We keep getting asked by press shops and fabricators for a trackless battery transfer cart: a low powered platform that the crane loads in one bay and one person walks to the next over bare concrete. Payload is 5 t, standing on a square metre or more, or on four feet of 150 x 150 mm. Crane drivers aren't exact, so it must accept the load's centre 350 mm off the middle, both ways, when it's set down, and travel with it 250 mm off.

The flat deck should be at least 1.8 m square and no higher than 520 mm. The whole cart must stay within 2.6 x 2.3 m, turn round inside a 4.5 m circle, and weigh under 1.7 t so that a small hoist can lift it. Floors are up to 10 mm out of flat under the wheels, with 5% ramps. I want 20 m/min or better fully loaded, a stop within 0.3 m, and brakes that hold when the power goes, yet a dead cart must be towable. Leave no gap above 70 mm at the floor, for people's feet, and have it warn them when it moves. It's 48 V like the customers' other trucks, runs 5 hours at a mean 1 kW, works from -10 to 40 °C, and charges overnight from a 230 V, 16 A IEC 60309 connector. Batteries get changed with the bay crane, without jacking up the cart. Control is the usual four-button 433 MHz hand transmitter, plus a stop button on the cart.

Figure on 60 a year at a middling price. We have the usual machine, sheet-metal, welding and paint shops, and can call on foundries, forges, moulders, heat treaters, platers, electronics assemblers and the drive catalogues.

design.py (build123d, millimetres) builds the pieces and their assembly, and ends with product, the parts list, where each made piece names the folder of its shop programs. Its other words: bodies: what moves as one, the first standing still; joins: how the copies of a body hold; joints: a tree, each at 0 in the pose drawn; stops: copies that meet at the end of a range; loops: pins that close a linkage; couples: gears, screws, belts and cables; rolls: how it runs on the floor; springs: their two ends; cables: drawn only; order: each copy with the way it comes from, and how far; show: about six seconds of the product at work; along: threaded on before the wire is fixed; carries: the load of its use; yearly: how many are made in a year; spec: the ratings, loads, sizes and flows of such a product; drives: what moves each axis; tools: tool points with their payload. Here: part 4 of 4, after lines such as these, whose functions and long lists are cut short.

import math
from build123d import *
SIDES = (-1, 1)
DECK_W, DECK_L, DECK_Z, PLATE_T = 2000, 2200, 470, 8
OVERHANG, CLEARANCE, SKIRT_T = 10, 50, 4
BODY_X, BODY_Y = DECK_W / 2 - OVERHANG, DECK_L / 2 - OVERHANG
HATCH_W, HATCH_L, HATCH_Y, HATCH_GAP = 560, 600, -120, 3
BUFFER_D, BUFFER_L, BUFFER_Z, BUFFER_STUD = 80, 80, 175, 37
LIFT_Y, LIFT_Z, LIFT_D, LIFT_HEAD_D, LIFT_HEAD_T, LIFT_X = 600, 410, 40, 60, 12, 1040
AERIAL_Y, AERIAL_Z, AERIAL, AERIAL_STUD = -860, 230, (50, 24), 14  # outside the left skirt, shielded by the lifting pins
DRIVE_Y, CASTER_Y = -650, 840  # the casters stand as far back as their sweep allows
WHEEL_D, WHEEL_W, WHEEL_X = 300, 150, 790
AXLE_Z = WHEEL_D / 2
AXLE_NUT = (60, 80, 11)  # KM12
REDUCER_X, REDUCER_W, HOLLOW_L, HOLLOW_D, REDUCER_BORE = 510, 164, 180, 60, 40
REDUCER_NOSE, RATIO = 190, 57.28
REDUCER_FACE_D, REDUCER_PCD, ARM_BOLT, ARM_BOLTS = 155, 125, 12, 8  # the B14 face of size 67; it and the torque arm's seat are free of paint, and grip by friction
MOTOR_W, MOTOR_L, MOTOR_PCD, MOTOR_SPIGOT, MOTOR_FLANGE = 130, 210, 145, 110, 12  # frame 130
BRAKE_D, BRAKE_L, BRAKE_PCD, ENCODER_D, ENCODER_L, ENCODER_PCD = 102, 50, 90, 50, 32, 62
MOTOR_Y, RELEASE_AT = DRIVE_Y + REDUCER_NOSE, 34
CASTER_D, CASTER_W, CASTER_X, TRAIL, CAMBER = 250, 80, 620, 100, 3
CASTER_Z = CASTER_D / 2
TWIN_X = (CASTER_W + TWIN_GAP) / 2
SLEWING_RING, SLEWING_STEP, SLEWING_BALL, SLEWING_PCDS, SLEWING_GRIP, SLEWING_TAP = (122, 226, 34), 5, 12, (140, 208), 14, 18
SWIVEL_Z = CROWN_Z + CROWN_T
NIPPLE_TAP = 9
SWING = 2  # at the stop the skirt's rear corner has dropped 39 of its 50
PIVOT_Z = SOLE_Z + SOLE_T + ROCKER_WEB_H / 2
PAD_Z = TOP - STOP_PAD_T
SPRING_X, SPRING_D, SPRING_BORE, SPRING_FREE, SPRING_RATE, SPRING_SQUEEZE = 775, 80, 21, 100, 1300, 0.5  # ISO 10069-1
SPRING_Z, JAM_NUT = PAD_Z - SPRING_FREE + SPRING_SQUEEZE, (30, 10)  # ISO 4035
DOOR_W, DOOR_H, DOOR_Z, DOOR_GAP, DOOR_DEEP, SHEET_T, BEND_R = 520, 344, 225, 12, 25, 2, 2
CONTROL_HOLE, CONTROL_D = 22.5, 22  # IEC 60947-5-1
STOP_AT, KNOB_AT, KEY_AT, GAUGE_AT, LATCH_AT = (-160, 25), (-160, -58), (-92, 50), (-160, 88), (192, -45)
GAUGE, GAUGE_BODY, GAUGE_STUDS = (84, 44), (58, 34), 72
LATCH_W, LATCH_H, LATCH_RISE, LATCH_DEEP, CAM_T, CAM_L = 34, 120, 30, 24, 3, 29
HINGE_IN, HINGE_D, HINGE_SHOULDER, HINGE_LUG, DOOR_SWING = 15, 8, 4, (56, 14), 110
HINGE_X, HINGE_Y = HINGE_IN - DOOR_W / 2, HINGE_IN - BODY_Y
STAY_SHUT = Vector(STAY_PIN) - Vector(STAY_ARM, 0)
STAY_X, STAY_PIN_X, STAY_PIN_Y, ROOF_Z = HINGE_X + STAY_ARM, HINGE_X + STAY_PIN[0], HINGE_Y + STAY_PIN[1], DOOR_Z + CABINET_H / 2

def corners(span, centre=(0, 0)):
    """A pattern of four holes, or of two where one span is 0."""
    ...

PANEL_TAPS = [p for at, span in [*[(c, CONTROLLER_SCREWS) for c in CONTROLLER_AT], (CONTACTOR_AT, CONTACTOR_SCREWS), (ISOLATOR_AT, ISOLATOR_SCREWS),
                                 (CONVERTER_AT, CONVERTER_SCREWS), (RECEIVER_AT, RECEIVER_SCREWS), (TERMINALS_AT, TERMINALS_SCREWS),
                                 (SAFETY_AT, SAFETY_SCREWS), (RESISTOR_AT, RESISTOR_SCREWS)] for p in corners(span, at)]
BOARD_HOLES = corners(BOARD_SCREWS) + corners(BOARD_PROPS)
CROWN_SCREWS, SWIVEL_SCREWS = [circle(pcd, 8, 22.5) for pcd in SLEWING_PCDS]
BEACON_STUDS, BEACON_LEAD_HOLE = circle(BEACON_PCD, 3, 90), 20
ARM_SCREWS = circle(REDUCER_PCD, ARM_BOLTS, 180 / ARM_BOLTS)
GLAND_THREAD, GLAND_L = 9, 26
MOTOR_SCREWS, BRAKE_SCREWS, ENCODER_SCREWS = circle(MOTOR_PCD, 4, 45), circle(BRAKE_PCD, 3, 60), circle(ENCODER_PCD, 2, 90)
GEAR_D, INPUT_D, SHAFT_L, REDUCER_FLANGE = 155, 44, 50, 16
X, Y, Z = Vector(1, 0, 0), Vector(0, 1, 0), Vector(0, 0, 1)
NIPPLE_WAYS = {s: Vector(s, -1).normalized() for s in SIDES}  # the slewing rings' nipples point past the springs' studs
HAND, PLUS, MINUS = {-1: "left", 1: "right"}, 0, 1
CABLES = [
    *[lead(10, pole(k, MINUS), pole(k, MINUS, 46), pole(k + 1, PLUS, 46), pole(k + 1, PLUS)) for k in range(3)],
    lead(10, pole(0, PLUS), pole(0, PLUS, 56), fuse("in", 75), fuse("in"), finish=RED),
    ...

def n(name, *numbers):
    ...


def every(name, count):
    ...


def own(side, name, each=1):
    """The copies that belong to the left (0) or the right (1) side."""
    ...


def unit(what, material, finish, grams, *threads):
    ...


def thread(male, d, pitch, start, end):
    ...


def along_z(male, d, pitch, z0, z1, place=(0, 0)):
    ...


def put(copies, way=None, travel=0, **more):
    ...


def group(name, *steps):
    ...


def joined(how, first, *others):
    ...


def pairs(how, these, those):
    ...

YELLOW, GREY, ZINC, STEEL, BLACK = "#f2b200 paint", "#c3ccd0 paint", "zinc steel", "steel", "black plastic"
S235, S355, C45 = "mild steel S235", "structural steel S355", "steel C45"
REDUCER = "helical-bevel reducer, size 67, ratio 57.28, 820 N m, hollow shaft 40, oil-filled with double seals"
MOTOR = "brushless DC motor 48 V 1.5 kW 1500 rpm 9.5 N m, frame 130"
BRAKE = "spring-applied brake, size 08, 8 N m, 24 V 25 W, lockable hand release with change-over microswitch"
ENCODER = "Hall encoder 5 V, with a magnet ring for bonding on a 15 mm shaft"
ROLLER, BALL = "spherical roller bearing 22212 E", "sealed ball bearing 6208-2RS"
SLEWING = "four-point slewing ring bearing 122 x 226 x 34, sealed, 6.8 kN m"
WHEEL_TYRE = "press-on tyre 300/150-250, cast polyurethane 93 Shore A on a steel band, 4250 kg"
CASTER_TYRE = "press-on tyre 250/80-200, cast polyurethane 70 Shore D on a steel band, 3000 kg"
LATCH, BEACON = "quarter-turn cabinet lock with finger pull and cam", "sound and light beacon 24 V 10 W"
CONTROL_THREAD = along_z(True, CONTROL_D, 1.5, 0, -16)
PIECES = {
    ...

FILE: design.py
    "Caster bearing outer ring": unit(BALL, "bearing steel 100Cr6", STEEL, 250),
    "Slewing ring inner": unit(SLEWING, "alloy steel 42CrMo4", STEEL, 2600, *[along_z(False, 8, 1.25, 0, SLEWING_TAP, p) for p in CROWN_SCREWS]),
    "Slewing ring outer": unit(SLEWING, "alloy steel 42CrMo4", STEEL, 3200, thread(False, 6, 1, *[(SLEWING_RING[1] / 2 - deep, 0, SLEWING_RING[2] / 2) for deep in (0, NIPPLE_TAP)])),
    "Wheel band": unit(WHEEL_TYRE, S235, "black paint", 4700),
    "Wheel tread": unit(WHEEL_TYRE, "TPU", "#b9722e plastic", 3150),
    "Caster band": unit(CASTER_TYRE, S235, "black paint", 2000),
    "Caster tread": unit(CASTER_TYRE, "TPU", "#b9722e plastic", 1350),
    "Rocker spring": unit(f"polyurethane compression spring ISO 10069-1, d {SPRING_D}, free length {SPRING_FREE}, {SPRING_RATE} N/mm", "TPU", "#c8201e plastic", 560),
    "Thumb screw": unit("knurled thumb screw DIN 653 M6x10", "stainless steel 303", STEEL, 19, along_z(True, 6, 1, 0, -10)),
    "Axle locknut": unit("self-locking shaft nut KM12, M60x2", C45, STEEL, 170, along_z(False, AXLE_NUT[0], 2, 0, AXLE_NUT[2])),
    "Housing seal": unit("radial shaft seal DIN 3760 A 70x90x10", "rubber NBR", "black rubber", 40),
    "Cover seal": unit("radial shaft seal DIN 3760 A 50x68x8", "rubber NBR", "black rubber", 22),
    "Torque bush": unit("bonded rubber bush 16x50x62 in steel sleeves", S235, "black rubber", 440),
    **{name: unit("grease nipple DIN 71412 A M6", S235, ZINC, 3, along_z(True, 6, 1, 0, -5.5)) for name in ("Grease nipple", "Housing nipple")},
    "Reducer case": unit(REDUCER, "cast iron", "#2d5c9e paint", 27500,
                         *[thread(False, 8, 1.25, (u, REDUCER_NOSE, v), (u, REDUCER_NOSE - REDUCER_FLANGE, v)) for u, v in MOTOR_SCREWS],
                         *[thread(False, ARM_BOLT, 1.75, (s * REDUCER_W / 2, *p), (s * (REDUCER_W / 2 - 21), *p)) for s in SIDES for p in ARM_SCREWS]),
    "Reducer output": unit(REDUCER, "case-hardening steel 16MnCr5", STEEL, 6200),
    "Reducer input": unit(REDUCER, "case-hardening steel 16MnCr5", STEEL, 800),
    "Motor stator": unit(MOTOR, "aluminium 6063-T6", "black paint", 8000, *[along_z(False, 5, 0.8, MOTOR_L, MOTOR_L - 14, p) for p in BRAKE_SCREWS]),
    "Motor rotor": unit(MOTOR, C45, STEEL, 3500),
    "Brake magnet": unit(BRAKE, S235, ZINC, 1850, *[along_z(False, 3, 0.5, BRAKE_L, BRAKE_L - 9, p) for p in ENCODER_SCREWS]),
    "Brake disc": unit(BRAKE, "aluminium 6061-T6", "dark grey plastic", 120),
    "Encoder": unit(ENCODER, "PA6-GF30", BLACK, 80),
    "Encoder ring": unit(ENCODER, S235, STEEL, 25),
    "Battery block": unit("sealed lead-acid battery 12 V 150 Ah, deep cycle, group GC12, with handles", "ABS", "#3f8f4a plastic", 42000),
    "Pole boot": unit("push-on insulating boot for a battery pole", "rubber EPDM", "black rubber", 7),
    "Heating mat": unit("rubber heating mat 230 V 300 W, 590 x 480 x 3, earthed, with fuse and thermostat 15 C", "rubber EPDM", "black rubber", 1000),
    "Main fuse": unit("covered two-way fuse holder with ignition-protected fuses 125 A and 32 A, 80 V", "PBT-GF30 V0", BLACK, 220),
    "Charger": unit("battery charger 230 V to 48 V 20 A, sealed, fused, with drive interlock", "aluminium 6063-T6", "aluminium", 4200),
    "Charging inlet": unit("mains inlet IEC 60309 230 V 16 A, with retaining lug, rear cover and multi-hole cable gland", "PA6", "blue plastic", 130),
    "Earth washer": unit("serrated lock washer DIN 6798 A 6.4", "spring steel", ZINC, 0.3),
    "Earth lug": unit("crimp ring terminal M6 for 2.5 mm2", "copper", "tin", 1.5),
    "Grommet": unit("open grommet for a 60 hole in 8 plate", "rubber EPDM", "black rubber", 18),
    "Conduit bush": unit("push-in end bush for 22 mm conduit", "PA6", BLACK, 2),
    "Motor controller": unit("four-quadrant brushless motor controller 48 V 60 A, with enable input, brake output and ready contact", "aluminium 6063-T6", "aluminium", 900),
    "Main contactor": unit("DC contactor 80 V 125 A, coil 24 V 10 W, with mirror contact", "PBT-GF30 V0", BLACK, 480),
    "Precharge resistor": unit("aluminium-housed resistor 100 ohm 25 W", "aluminium 6063-T6", "aluminium", 15),
    "Safety relay": unit("two-channel safety relay 24 V, PL d, two force-guided outputs 6 A, monitored reset", "PA6 V0", "yellow plastic", 190),
    "Isolator switch": unit("two-pole DC isolator switch 125 A", "PBT-GF30 V0", "light grey plastic", 350),
    "Converter": unit("DC converter 48 V to 24 V 6 A", "aluminium 6063-T6", "aluminium", 300),
    "Radio receiver": unit("radio receiver 433 MHz 24 V, four momentary direction relays, start relay and two stop relays", "ABS V0", "orange plastic", 260),
    "Fused terminals": unit("terminal block with control fuse 6 A", "PA6 V0", "grey plastic", 70),
    "Large gland": unit("cable gland M25x1.5", "PA6", BLACK, 18, along_z(True, 25, 1.5, 0, -GLAND_THREAD)),
    "Gland": unit("cable gland M20x1.5", "PA6", BLACK, 11, along_z(True, 20, 1.5, 0, -GLAND_THREAD)),
    "Large gland nut": unit("gland nut M25x1.5", "PA6", BLACK, 3, along_z(False, 25, 1.5, 0, 4)),
    **{name: unit("gland nut M20x1.5", "PA6", BLACK, 2, along_z(False, 20, 1.5, 0, 4)) for name in ("Gland nut", "Aerial nut")},
    "Aerial": unit("low dome antenna 433 MHz, M20 bulkhead mount", "PC", BLACK, 60, along_z(True, 20, 1.5, 0, -AERIAL_STUD)),
    "Hinge screw": unit("hexagon shoulder screw 8x4, M6", "stainless steel 304", STEEL, 6, along_z(True, 6, 1, 0, -7)),
    "Stay pin": unit("shoulder screw ISO 7379 8x10, M6", "alloy steel 42CrMo4", "blackened steel", 11, along_z(True, 6, 1, 0, -11)),
    "Emergency stop button": unit("emergency stop button 22 mm, mushroom 40, two normally closed contacts", "PC", "#d01820 plastic", 55, CONTROL_THREAD),
    "Speed knob": unit("potentiometer 10 k, 22 mm, with knob", "PC", BLACK, 45, CONTROL_THREAD),
    "Key switch": unit("key switch 22 mm, off, on and reset, with key", "PC", BLACK, 60, CONTROL_THREAD),
    "Panel nut": unit("panel nut M22x1.5", "brass C360", ZINC, 8, along_z(False, CONTROL_D, 1.5, 0, 4)),
    "Battery gauge": unit("battery gauge 48 V, panel display", "ABS", "#22292e plastic", 50, *[along_z(True, 3, 0.5, 0, -8, p) for p in corners((GAUGE_STUDS, 0))]),
    "Latch housing": unit(LATCH, "zinc", "chrome", 150, CONTROL_THREAD),
    "Latch barrel": unit(LATCH, "zinc", "chrome", 35, along_z(False, 5, 0.8, 0.5 - LATCH_DEEP - CAM_T, 10 - LATCH_DEEP)),
    "Latch cam": unit("cam for a quarter-turn lock, 8 square", S235, ZINC, 14),
    "Buffer": unit("polyurethane buffer JHQ-A-2, 80 x 80, stud M16", "TPU", "#c8201e plastic", 420, along_z(True, 16, 2, 0, -BUFFER_STUD)),
    "Beacon base": unit(BEACON, "ABS", BLACK, 260, *[along_z(True, 5, 0.8, 0, -14, p) for p in BEACON_STUDS]),
    "Beacon lens": unit(BEACON, "PC", "#a3101a plastic", 110),
}

ROCKER_BEAMS = ["Rocker beam-1", "Rear rocker beam-1"]
BODIES, JOINS, JOINTS, COUPLES, SPRINGS, STOPS, WHEELS = {"frame": []}, [], [], [], [], [], []
for i, s in enumerate(SIDES):
    hand = HAND[s]
    BODIES[f"{hand} wheel"] = [c for name, each in (("Axle", 1), ("Wheel key", 1), ("Reducer key", 1), ("Wheel core", 1), ("Wheel band", 1), ("Wheel tread", 1), ("Wheel spacer", 1),
                                                    ("Axle bearing inner ring", 2), ("Axle locknut", 2), ("Reducer output", 1), ("End washer", 1), ("Lock washer", 1),
                                                    ("End bolt", 1)) for c in own(i, name, each)]
    # The brake disc turns with the shaft by its flat, and slides along it by the brake's air gap
    BODIES[f"{hand} rotor"] = [c for name in ("Motor rotor", "Reducer input", "Brake disc", "Encoder ring") for c in own(i, name)]
    BODIES[f"{hand} fork"] = [c for name, each in (("Fork crown", 1), ("Fork leg", 2), ("Slewing ring inner", 1), ("Crown screw", len(CROWN_SCREWS)), ("Caster axle", 1),
                                                   ("Distance tube", 2), ("Distance ring", 1), ("Leg bush", 1), ("Caster bearing inner ring", 4)) for c in own(i, name, each)]
    BODIES[f"{hand} fork"] += own(i, "Leg washer") + own(i + 2, "Lock washer") + own(i + 2, "End bolt")
    JOINTS += [{"name": f"{hand} wheel", "type": "hinge", "on": "frame", "moves": f"{hand} wheel", "at": [s * WHEEL_X, DRIVE_Y, AXLE_Z], "axis": [1, 0, 0]},
               {"name": f"{hand} rotor", "type": "hinge", "on": "frame", "moves": f"{hand} rotor", "at": [s * REDUCER_X, MOTOR_Y, AXLE_Z], "axis": [0, 1, 0]},
               {"name": f"{hand} swivel", "type": "hinge", "on": "rocker", "moves": f"{hand} fork", "at": [s * CASTER_X, CASTER_Y, SWIVEL_Z], "axis": [0, 0, 1]}]
    WHEELS.append([f"{hand} wheel", *own(i, "Wheel tread")])
    for k, way in enumerate(SIDES, 2 * i):
        twin = f"{hand} {'outer' if way == s else 'inner'} caster"
        BODIES[twin] = own(k, "Caster core") + own(k, "Caster band") + own(k, "Caster tread") + own(k, "Caster bearing outer ring", 2)
        JOINTS.append({"name": twin, "type": "hinge", "on": f"{hand} fork", "moves": twin, "at": [s * CASTER_X + way * TWIN_X, CASTER_Y + TRAIL, CASTER_Z], "axis": [1, 0, 0]})
        JOINS += joined("press", *own(k, "Caster core"), own(k, "Caster band"), own(k, "Caster bearing outer ring", 2))
        WHEELS.append([twin, *own(k, "Caster tread")])
    SPRINGS.append({"copy": own(i, "Rocker spring")[0], "from": ["rocker", [s * SPRING_X, CASTER_Y, SPRING_Z]], "to": ["frame", [s * SPRING_X, CASTER_Y, PAD_Z]]})
    STOPS.append({"joint": "rocker", "at": -s * SWING, "between": ["Rocker cap-1", *own(i, "Stop pad")]})
    COUPLES.append({"follows": f"{hand} rotor", "drive": f"{hand} wheel", "ratio": RATIO, "between": own(i, "Reducer input") + own(i, "Reducer output"), "unit": True})
    inner_beam, crossing = f"{hand.title()} inner beam-1", own(i, "Cross beam", 3)
    # MAG fillet welds, stitched along the deck; the side skirts are welded all along both toes of the outer beams, and close them to boxes
    JOINS += [*joined("weld", inner_beam, n("Front deck"), n("Rear deck"), n("Cabinet bulkhead"), n("Tie plate"), n("Front bulkhead"), n("Rear bulkhead"), n("Rocker beam"), crossing,
                      n("Front skirt"), n("Gusset", 9 + i), n("Cable loop", 2 - i), own(i, "Side ledge")),
              *joined("weld", *own(i, "Side ledge"), every("End ledge", 2), own(i + 1, "Cable loop", 2)),
              *[[pad, beam, "weld"] for pad in n("Stop pad", i + 1, i + 3) for beam in ROCKER_BEAMS],
              *[[duct, other, "weld"] for duct in own(i, "Vent duct", 2) for other in (inner_beam, f"{hand.title()} skirt-1")],
              *joined("weld", *own(i, "Outer beam"), n("Front deck"), n("Rear deck"), n("Rocker beam"), crossing, n(f"{hand.title()} skirt"), own(i, "Gusset", 4), own(i, "Drive mount"),
                      own(i, "Lifting pin", 2)),
              *joined("weld", *own(i, "Stub beam"), n("Rear deck"), n("Rear rocker beam"), n("Rear skirt"), n("Gusset", 11 + i)),
              *joined("weld", f"{hand.title()} skirt-1", n("Front deck"), n("Rear deck"), n("Front skirt"), n("Rear skirt"), own(i, "Gusset", 4), own(i, "Lifting pin", 2)),
              *[[rib, other, "weld"] for rib in own(i, "Deck rib", 2) for other in ("Front deck-1", inner_beam, *own(i, "Outer beam"))], [f"Deck rib-{2 * i + 2}", "Rear deck-1", "weld"],
              *joined("weld", *own(i, "Bay rib"), n("Front deck"), n("Tie plate"), n("Front bulkhead")),
              *joined("weld", "Front deck-1", crossing), *joined("weld", *own(i, "Drive mount"), crossing[:2]),
              *joined("weld", crossing[0], own(i, "Torque lug"), own(i, "Plain lug")), [*own(i, "Torque arm"), *own(i, "Torque boss"), "weld"],
              *joined("weld", *own(i, "Fork crown"), own(i, "Fork leg", 2)), [*own(i, "Wheel band"), *own(i, "Wheel core"), "press"],
              *joined("press", *own(i, "Axle"), own(i, "Axle bearing inner ring", 2), own(i, "Wheel core")), [*own(i, "Encoder ring"), *own(i, "Motor rotor"), "glue"],
              # The motor's shaft is a keyed sliding fit in the input shaft, which the reducer's own bearings locate
              [*own(i, "Reducer input"), *own(i, "Motor rotor"), "press"]]

BODIES["rocker"] = [c for name, count in (("Rocker sole", 1), ("Swivel plate", 2), ("Rocker web", 2), ("Rocker cap", 1), ("Rocker end cap", 2), ("Rocker hub", 1), ("Rocker bush", 2),
                                          ("Rocker spring", 2), ("Spring seat", 2), ("Jam nut", 2), ("Slewing ring outer", 2), ("Swivel screw", 2 * len(SWIVEL_SCREWS)),
                                          ("Grease nipple", 3)) for c in every(name, count)]
BODIES["door"] = [c for name, count in (("Door", 1), ("Door gasket", 1), ("Door strip", 1), ("Emergency stop button", 1), ("Speed knob", 1), ("Key switch", 1), ("Latch housing", 1), ("Panel nut", 4),
                                        ("Battery gauge", 1), ("Gauge nut", 2)) for c in every(name, count)]
BODIES["stay"] = ["Door stay-1", "Hinge screw-3"]
BODIES["latch"] = ["Latch barrel-1", "Latch cam-1", "Cam screw-1"]
# The springs centre the rocker; an uneven floor, or a load off the middle, swings it
JOINTS = [{"name": "rocker", "type": "hinge", "on": "frame", "moves": "rocker", "at": [0, CASTER_Y, PIVOT_Z], "axis": [0, 1, 0], "range": [-SWING, SWING], "holds_by": "load"},
          *JOINTS,
          {"name": "door", "type": "hinge", "on": "frame", "moves": "door", "at": [HINGE_X, HINGE_Y, DOOR_Z], "axis": [0, 0, -1], "range": [0, DOOR_SWING], "after": {"latch": 90}, "holds_by": "hand"},
          {"name": "stay", "type": "hinge", "on": "door", "moves": "stay", "at": [STAY_X, HINGE_Y, ROOF_Z], "axis": [0, 0, 1]},
          {"name": "latch", "type": "hinge", "on": "door", "moves": "latch", "at": [LATCH_AT[0], -BODY_Y, DOOR_Z + LATCH_AT[1]], "axis": [0, 1, 0], "range": [0, 90],
           "holds_by": ["Latch housing-1", "Latch barrel-1"]}]
JOINS += [
    *joined("weld", "Front deck-1", n("Rear deck"), every("Side ledge", 2), every("End ledge", 2), n("Cabinet bulkhead"), n("Tie plate"), n("Front bulkhead"), n("Rear bulkhead"), n("Front skirt")),
    *joined("weld", "Rear deck-1", ROCKER_BEAMS, every("Stop pad", 4), n("Rear skirt")),
    # Each clevis plate is welded from end to end, to the deck and to its beam's lower toe
    *[[plate, other, "weld"] for plate in every("Clevis plate", 2) for other in n("Rear deck") + n("Stop pad", 1, 2)],
    *pairs("weld", ROCKER_BEAMS, every("Clevis plate", 2)), *joined("weld", "Rear rocker beam-1", n("Buffer post", 3, 4), n("Cable loop", 7, 8)),
    *joined("weld", "Front skirt-1", n("Buffer post", 1, 2), n("Beacon bracket", 1), n("Gusset", 9, 10)),
    *joined("weld", "Rear skirt-1", n("Buffer post", 3, 4), n("Beacon bracket", 2), n("Gusset", 11, 12), n("Towing eye")),
    *pairs("weld", every("Buffer post", 4), n("Outer beam", 1, 2, 1, 2)), *pairs("weld", every("Buffer post", 4), n("Front deck", 1, 1) + n("Rear deck", 1, 1)),
    ["Inlet bracket-1", "Right skirt-1", "weld"], ["Earth nut-1", "Inlet bracket-1", "press"],
    *joined("weld", "Conduit-1", n("Cross beam", 1, 3), n("Rocker beam")),
    *joined("weld", "Hatch-1", every("Hatch rib", 2)), *joined("rests", "Hatch-1", every("Side ledge", 2), every("End ledge", 2)),
    # The rocker's fillet welds run unbroken from end to end
    *[[web, other, "weld"] for web in every("Rocker web", 2) for other in ("Rocker sole-1", "Rocker cap-1", "Rocker hub-1", *every("Swivel plate", 2), *every("Rocker end cap", 2))],
    *joined("weld", "Rocker sole-1", every("Swivel plate", 2)), *joined("weld", "Rocker cap-1", every("Rocker end cap", 2)), *pairs("weld", every("Swivel plate", 2), every("Rocker end cap", 2)),
    # The blocks stand between walls, dividers and rails with some play, and the plate clamps them down through its pad
    *[[block, "Battery tray-1", "rests"] for block in every("Battery block", 4)],
    *joined("weld", "Battery tray-1", every("Tray divider", 2), every("Tray rail", 2)), *joined("weld", "Cabinet-1", every("Hinge lug", 2), n("Latch catch")),
    # Seals, dowels and clinch fasteners are drawn at the size of their seats, and are sold with their interference; the tyres' bands are sold 0.2 tighter than drawn
    *pairs("press", every("Housing seal", 4), every("Bearing housing", 4)), *pairs("press", every("Cover seal", 2), every("Seal cover", 2)),
    *pairs("press", every("Dowel", 8), n("Bearing housing", 1, 1, 2, 2, 3, 3, 4, 4)), *pairs("press", every("Torque bush", 2), every("Torque boss", 2)),
    *[[boot, f"Battery block-{k // 2 + 1}", "press"] for k, boot in enumerate(every("Pole boot", 8))],
    *joined("press", "Cabinet-1", every("Backplate standoff", 4), every("Clinch nut", 4)), *joined("press", "Backplate-1", every("Board standoff", len(BOARD_HOLES))),
    *joined("press", "Conduit-1", every("Conduit bush", 2)), *joined("snap", "Front bulkhead-1", n("Grommet", 1, 2, 3, 4)), *joined("snap", "Rear bulkhead-1", n("Grommet", 5, 6)),
    ["Rear rocker beam-1", "Grommet-7", "snap"],
    *joined("glue", "Front skirt-1", every("Front strip", 2)), *pairs("glue", every("Side strip", 2), ["Left skirt-1", "Right skirt-1"]),
    ["Door strip-1", "Door-1", "glue"], ["Heating mat-1", "Battery tray-1", "glue"],
    ["Door gasket-1", "Door-1", "glue"], ["Clamp pad-1", "Clamp plate-1", "glue"], ["Notice plate-1", "Front skirt-1", "glue"], *joined("glue", "Rocker hub-1", every("Rocker bush", 2)),  # retaining compound
]


def drive_steps(i, s):
    out, hand = X * s, HAND[s]

    def on_end_of_axle(k, way, cover):
        return [group(f"{hand} housing {k}", put(n("Bearing housing", k)), put(n("Housing seal", k), -way, 30), put(n("Dowel", 2 * k - 1, 2 * k), Z, 30),
                      put(n("Housing nipple", k), Z.cross(way), 20)),
                put([f"@{hand} housing {k}"], way, 300), put(n("Axle bearing inner ring", k) + n("Axle bearing outer ring", k), way, 300), put(n("Axle locknut", k), way, 300),
                *cover, put(own(k - 1, "Cover screw", 4), way, 40)]
    return [group(f"{hand} drive",
                  put(own(i, "Axle")), put(own(i, "Wheel key"), Y * s, 30),
                  group(f"{hand} wheel", put(own(i, "Wheel core")), put(own(i, "Wheel band") + own(i, "Wheel tread"), out, 170)),
                  put([f"@{hand} wheel"], out, 250), put(own(i, "Wheel spacer"), out, 130),
                  *on_end_of_axle(2 * i + 2, out, [put(own(i, "Blind cover"), out, 40)]),
                  *on_end_of_axle(2 * i + 1, -out, [group(f"{hand} seal cover", put(own(i, "Seal cover")), put(own(i, "Cover seal"), -out, 20)), put([f"@{hand} seal cover"], -out, 260)]),
                  put(own(i, "Reducer key"), Y * s, 30),
                  group(f"{hand} gearmotor",
                        put(own(i, "Reducer case") + own(i, "Reducer output") + own(i, "Reducer input")),
                        put(own(i, "Motor stator") + own(i, "Motor rotor"), Y, 70), put(own(i, "Motor screw", 4), Y, 240),
                        put(own(i, "Brake magnet") + own(i, "Brake disc"), Y, 80), put(own(i, "Brake screw", 3), Y, 80),
                        put(own(i, "Encoder") + own(i, "Encoder ring"), Y, 30), put(own(i, "Encoder screw", 2), Y, 50),
                        group(f"{hand} torque arm", put(own(i, "Torque arm")), put(own(i, "Torque boss"), -out, 50), put(own(i, "Torque bush"), -out, 70)),
                        put([f"@{hand} torque arm"], -out, 30), put(own(i, "Arm bolt", ARM_BOLTS), -out, 50)),
                  put([f"@{hand} gearmotor"], -out, 200), put(own(i, "End washer"), -out, 30), put(own(i, "Lock washer"), -out, 30), put(own(i, "End bolt"), -out, 60)),
            put([f"@{hand} drive"], -Z, 300), put(own(i, "Housing washer", 4), -Z, 250), put(own(i, "Housing bolt", 4), -Z, 280),
            put(own(i, "Lug sleeve"), -out, 30), put(own(i, "Torque washer"), -out, 30), put(own(i, "Torque bolt"), -out, 110)]


def caster_steps(i, s):
    hand = HAND[s]

    def twin(k):
        first, second = [n("Caster bearing inner ring", 2 * k + j) + n("Caster bearing outer ring", 2 * k + j) for j in (1, 2)]
        return group(f"caster wheel {k + 1}", put(own(k, "Caster core")), put(own(k, "Caster band") + own(k, "Caster tread"), X, 100),
                     put(first, -X, 40), put(own(k, "Distance tube"), X, 80), put(second, X, 40))
    # The legs are welded to the crown on a gauge bar through their eyes. Ring and fork are screwed on from below.
    # The twins go in as a pair, with the ring between them, and are pushed across onto the leg's bush; they come off with the axle alone.
    return [put(own(i, "Slewing ring inner") + own(i, "Slewing ring outer"), -Z, 40), put(own(i, "Swivel screw", len(SWIVEL_SCREWS)), -Z, 50), put(own(i, "Grease nipple"), NIPPLE_WAYS[s], 20),
            group(f"{hand} fork", put(own(i, "Fork crown")), put(own(i, "Fork leg", 2), -Z, 30)),
            put([f"@{hand} fork"], -Z, 40), put(own(i, "Crown screw", len(CROWN_SCREWS)), -Z, 220), put(own(i, "Leg bush"), -X, 40),
            group(f"{hand} twins", twin(2 * i), put([f"@caster wheel {2 * i + 1}"]), put(own(i, "Distance ring"), X, 20), twin(2 * i + 1), put([f"@caster wheel {2 * i + 2}"], X, 20)),
            put([f"@{hand} twins"], path=[[-6, 0, 0], [0, 0, -200]]), put(own(i, "Caster axle"), -X, 240),
            put(own(i, "Leg washer"), X, 20), put(own(i + 2, "Lock washer"), X, 20), put(own(i + 2, "End bolt"), X, 60)]


def both(name, way, travel, each=1):
    """The left copies come from -way, the right ones from way."""
    return [put(own(i, name, each), way * s, travel) for i, s in enumerate(SIDES)]


# Cables are not among the steps: the cabinet is wired on the bench, the rest is laid before the blocks go in, and the battery is connected last
ORDER = [
    # The frame is welded face down, on its deck
    put(n("Front deck")), put(n("Rear deck"), Y, 50), put(every("Side ledge", 2), -Z, 60), put(every("End ledge", 2), -Z, 60),
    put(["Cabinet bulkhead-1", "Tie plate-1", "Front bulkhead-1", "Rear bulkhead-1"], -Z, 100), put(n("Left inner beam"), -X, 800), put(n("Right inner beam"), X, 800),
    put(every("Stop pad", 4), -Z, 400), put(n("Rocker beam"), -Z, 400),
    group("rear rocker beam", put(n("Rear rocker beam")), put(n("Cable loop", 7, 8), -Y, 60)), put(["@rear rocker beam"], -Z, 400),
    put(every("Clevis plate", 2), -Z, 400), put(every("Stub beam", 2), -Z, 400),
    put(every("Cross beam", 6), -Z, 400), put(every("Deck rib", 4) + every("Bay rib", 2), -Z, 400), *both("Outer beam", X, 100), put(n("Conduit"), -Y, 2100),
    put(every("Drive mount", 2), -Z, 250), put(every("Torque lug", 2) + every("Plain lug", 2), -Z, 250), put(every("Cable loop", 6), -Z, 400), put(every("Buffer post", 4), -Z, 420),
    put(n("Left skirt"), -X, 30), put(n("Right skirt"), X, 30), put(n("Front skirt"), -Y, 30), put(n("Rear skirt"), Y, 30), put(n("Towing eye"), Y, 60),
    put(every("Gusset", 12), -Z, 280), put(every("Beacon bracket", 2), -Z, 320), *both("Lifting pin", X, 140, 2), *both("Vent duct", X, 660, 2),
    group("inlet bracket", put(n("Inlet bracket")), put(n("Earth nut"), X, 60)), put(["@inlet bracket"], -Z, 260),

    # Painted, then fitted out
    *both("Conduit bush", Y, 30), put(every("Grommet", 7), Y, 30), put(n("Main fuse"), -Z, 400), put(every("Fuse screw", 2), Y, 30), put(n("Charger"), -Z, 300), put(every("Charger screw", 4), path=[[0, 110, 0], [0, 0, -320]]),
    put(n("Charging inlet"), X, 120), put(every("Inlet screw", 4), X, 70), put(n("Earth washer"), -X, 20), put(n("Earth lug"), -X, 20), put(n("Earth screw"), -X, 30),
    put(n("Buffer", 1, 2), -Y, 60), put(n("Buffer", 3, 4), Y, 60), put(n("Buffer washer", 1, 2), Y, 100), put(n("Buffer washer", 3, 4), -Y, 100),
    put(n("Buffer nut", 1, 2), Y, 100), put(n("Buffer nut", 3, 4), -Y, 100),
    put(["Beacon base-1", "Beacon lens-1"], -Y, 170), put(["Beacon base-2", "Beacon lens-2"], Y, 170), put(own(0, "Beacon nut", 3), Y, 20), put(own(1, "Beacon nut", 3), -Y, 20),
    *drive_steps(0, -1), *drive_steps(1, 1),
    group("rocker", put(n("Rocker hub")), *both("Rocker web", Y, 40), put(n("Rocker sole"), -Z, 30), put(every("Swivel plate", 2), -Z, 30),
          put(every("Rocker end cap", 2), Z, 110), put(n("Rocker cap"), Z, 30), *both("Rocker bush", Y, 80), put(n("Grease nipple", 3), -Z, 50),
          put(every("Spring seat", 2), Z, 160), put(every("Jam nut", 2), -Z, 50), put(every("Rocker spring", 2), Z, 120),
          *caster_steps(0, -1), *caster_steps(1, 1)),
    put(["@rocker"], -Z, 450), put(n("Rocker pin"), Y, 600), put(n("Keeper plate"), -Z, 350), put(every("Keeper bolt", 2), Y, 30),
    group("tray", put(n("Battery tray")), put(every("Tray divider", 2), Z, 260), put(every("Tray rail", 2), Z, 260), put(n("Heating mat"), -Z, 20)),
    put(["@tray"], -Z, 300), put(every("Tray washer", 6), -Z, 300), put(every("Tray bolt", 6), -Z, 320),
    group("cabinet", put(n("Cabinet")), *both("Hinge lug", Z, 20), put(n("Latch catch"), -Y, 40), put(every("Backplate standoff", 4), Y, 20), put(every("Clinch nut", 4), -Y, 200),
          group("backplate", put(n("Backplate")), put(every("Board standoff", len(BOARD_HOLES)), Y, 20),
                put([*every("Motor controller", 2), "Main contactor-1", "Isolator switch-1", "Converter-1", "Radio receiver-1", "Fused terminals-1", "Safety relay-1",
                     "Precharge resistor-1", "Interlock board-1"], -Y, 30),
                put(every("Unit screw", len(PANEL_TAPS)) + every("Board screw", len(BOARD_HOLES)), -Y, 100)),
          put(["@backplate"], -Y, 200), put(every("Backplate screw", 4), -Y, 200),
          *both("Large gland", X, 30), *both("Gland", X, 30, 5), *both("Large gland nut", -X, 20), *both("Gland nut", -X, 20, 5),
          put(n("Stay washer"), Z, 20), put(n("Door stay"), Z, 20), put(n("Stay pin"), Z, 40), put(n("Stay nut"), -Z, 20),
          group("door", put(n("Door")), put(n("Door gasket"), Y, 40), put(n("Door strip"), -Y, 20),
                put(["Emergency stop button-1", "Speed knob-1", "Key switch-1", "Battery gauge-1"], -Y, 60), put(["Latch housing-1", "Latch barrel-1"], -Y, 50),
                put(every("Panel nut", 4) + every("Gauge nut", 2), Y, 60), put(n("Latch cam"), Y, 30), put(n("Cam screw"), Y, 30)),
          put(["@door"], path=[[-10, 0, 0], [0, -80, 0]]), *both("Hinge screw", Z, 20), put(n("Hinge screw", 3), Z, 20)),
    put(["@cabinet"], -Z, 400), put(every("Cabinet screw", 4), path=[[0, 30, 0], [0, 0, -350]]), put(n("Notice plate"), -Y, 20),
    put(n("Aerial"), -X, 30), put(n("Aerial nut"), X, 20),
    put(n("Service cover", 1, 3, 4), -X, 20), put(n("Service cover", 2, 5, 6), X, 20), put(n("Service cover", 7), Y, 20),
    put(every("Front strip", 2), -Y, 20), *both("Side strip", X, 20),
    *both("Thumb screw", X, 20, 4), *both("Service screw", X, 20, 8), put(own(4, "Service screw", 4), Y, 20),
    # Each block goes straight down through the hatch
    put(every("Battery block", 4), Z, 450), put(every("Clamp rod", 2), Z, 450),
    group("clamp", put(n("Clamp plate")), put(n("Clamp pad"), -Z, 20)), put(["@clamp"], Z, 200), put(every("Clamp nut", 2), Z, 200), put(every("Pole boot", 8), Z, 200),
    group("hatch", put(n("Hatch")), put(every("Hatch rib", 2), -Z, 30)), put(["@hatch"], Z, 100),
]

PAYLOAD = 5000
product = {
    "name": "Trackless battery transfer cart, 5 t",
    "yearly": 60,
    "pieces": PIECES, "bodies": BODIES, "joins": JOINS, "joints": JOINTS, "couples": COUPLES, "cables": CABLES, "order": ORDER,
    "springs": SPRINGS, "stops": [*STOPS, {"joint": "door", "at": DOOR_SWING, "between": ["Door stay-1", "Stay pin-1"]}],
    "loops": [{"between": ["stay", "frame"], "type": "slot", "at": [STAY_PIN_X, STAY_PIN_Y, ROOF_Z], "axis": [0, 0, 1], "along": list(STAY_SHUT.normalized())}],
    # This is the straight run; the cart also steers, by running its two driven wheels at different speeds while the casters trail
    "rolls": {"along": [0, -1, 0], "wheels": WHEELS},
    # 9.5 N m x 57.28 x 0.92; the controllers limit the current to one and a half times that
    "drives": [{"joint": f"{HAND[s]} wheel", "by": own(i, "Motor stator") + own(i, "Motor rotor"), "rated": 500, "peak": 750, "speed": 157, "brake": True} for i, s in enumerate(SIDES)],
    # The 5 t lie on deck and hatch together, on a square metre or more or on four feet of 150 x 150, and not at one point
    "tools": [{"on": "Front deck-1", "at": [0, HATCH_Y + HATCH_L / 2 + 10, DECK_Z], "payload_kg": PAYLOAD}],
    "carries": [{"on": ["Front deck-1", "Rear deck-1"], "newtons": PAYLOAD * 9.81}],
    "show": [{"light": True, "seconds": 0.3}, {"move": {"roll": 900}, "seconds": 2.2}, {"move": {"roll": 650, "left swivel": 180, "right swivel": -180}, "seconds": 0.8},
             {"move": {"roll": 0}, "seconds": 1.7}, {"move": {"latch": 90}, "seconds": 0.3}, {"move": {"door": 100}, "seconds": 1}],
    # The watts are the mean draw over a shift; the two motors are rated 1500 each
    "spec": {"size": [DECK_L + 2 * (BUFFER_L - OVERHANG), 2 * LIFT_X, DECK_Z], "grams": 1450000, "volts": 48, "watts": 1000, "run_hours": 5, "celsius": [-10, 40]},
}
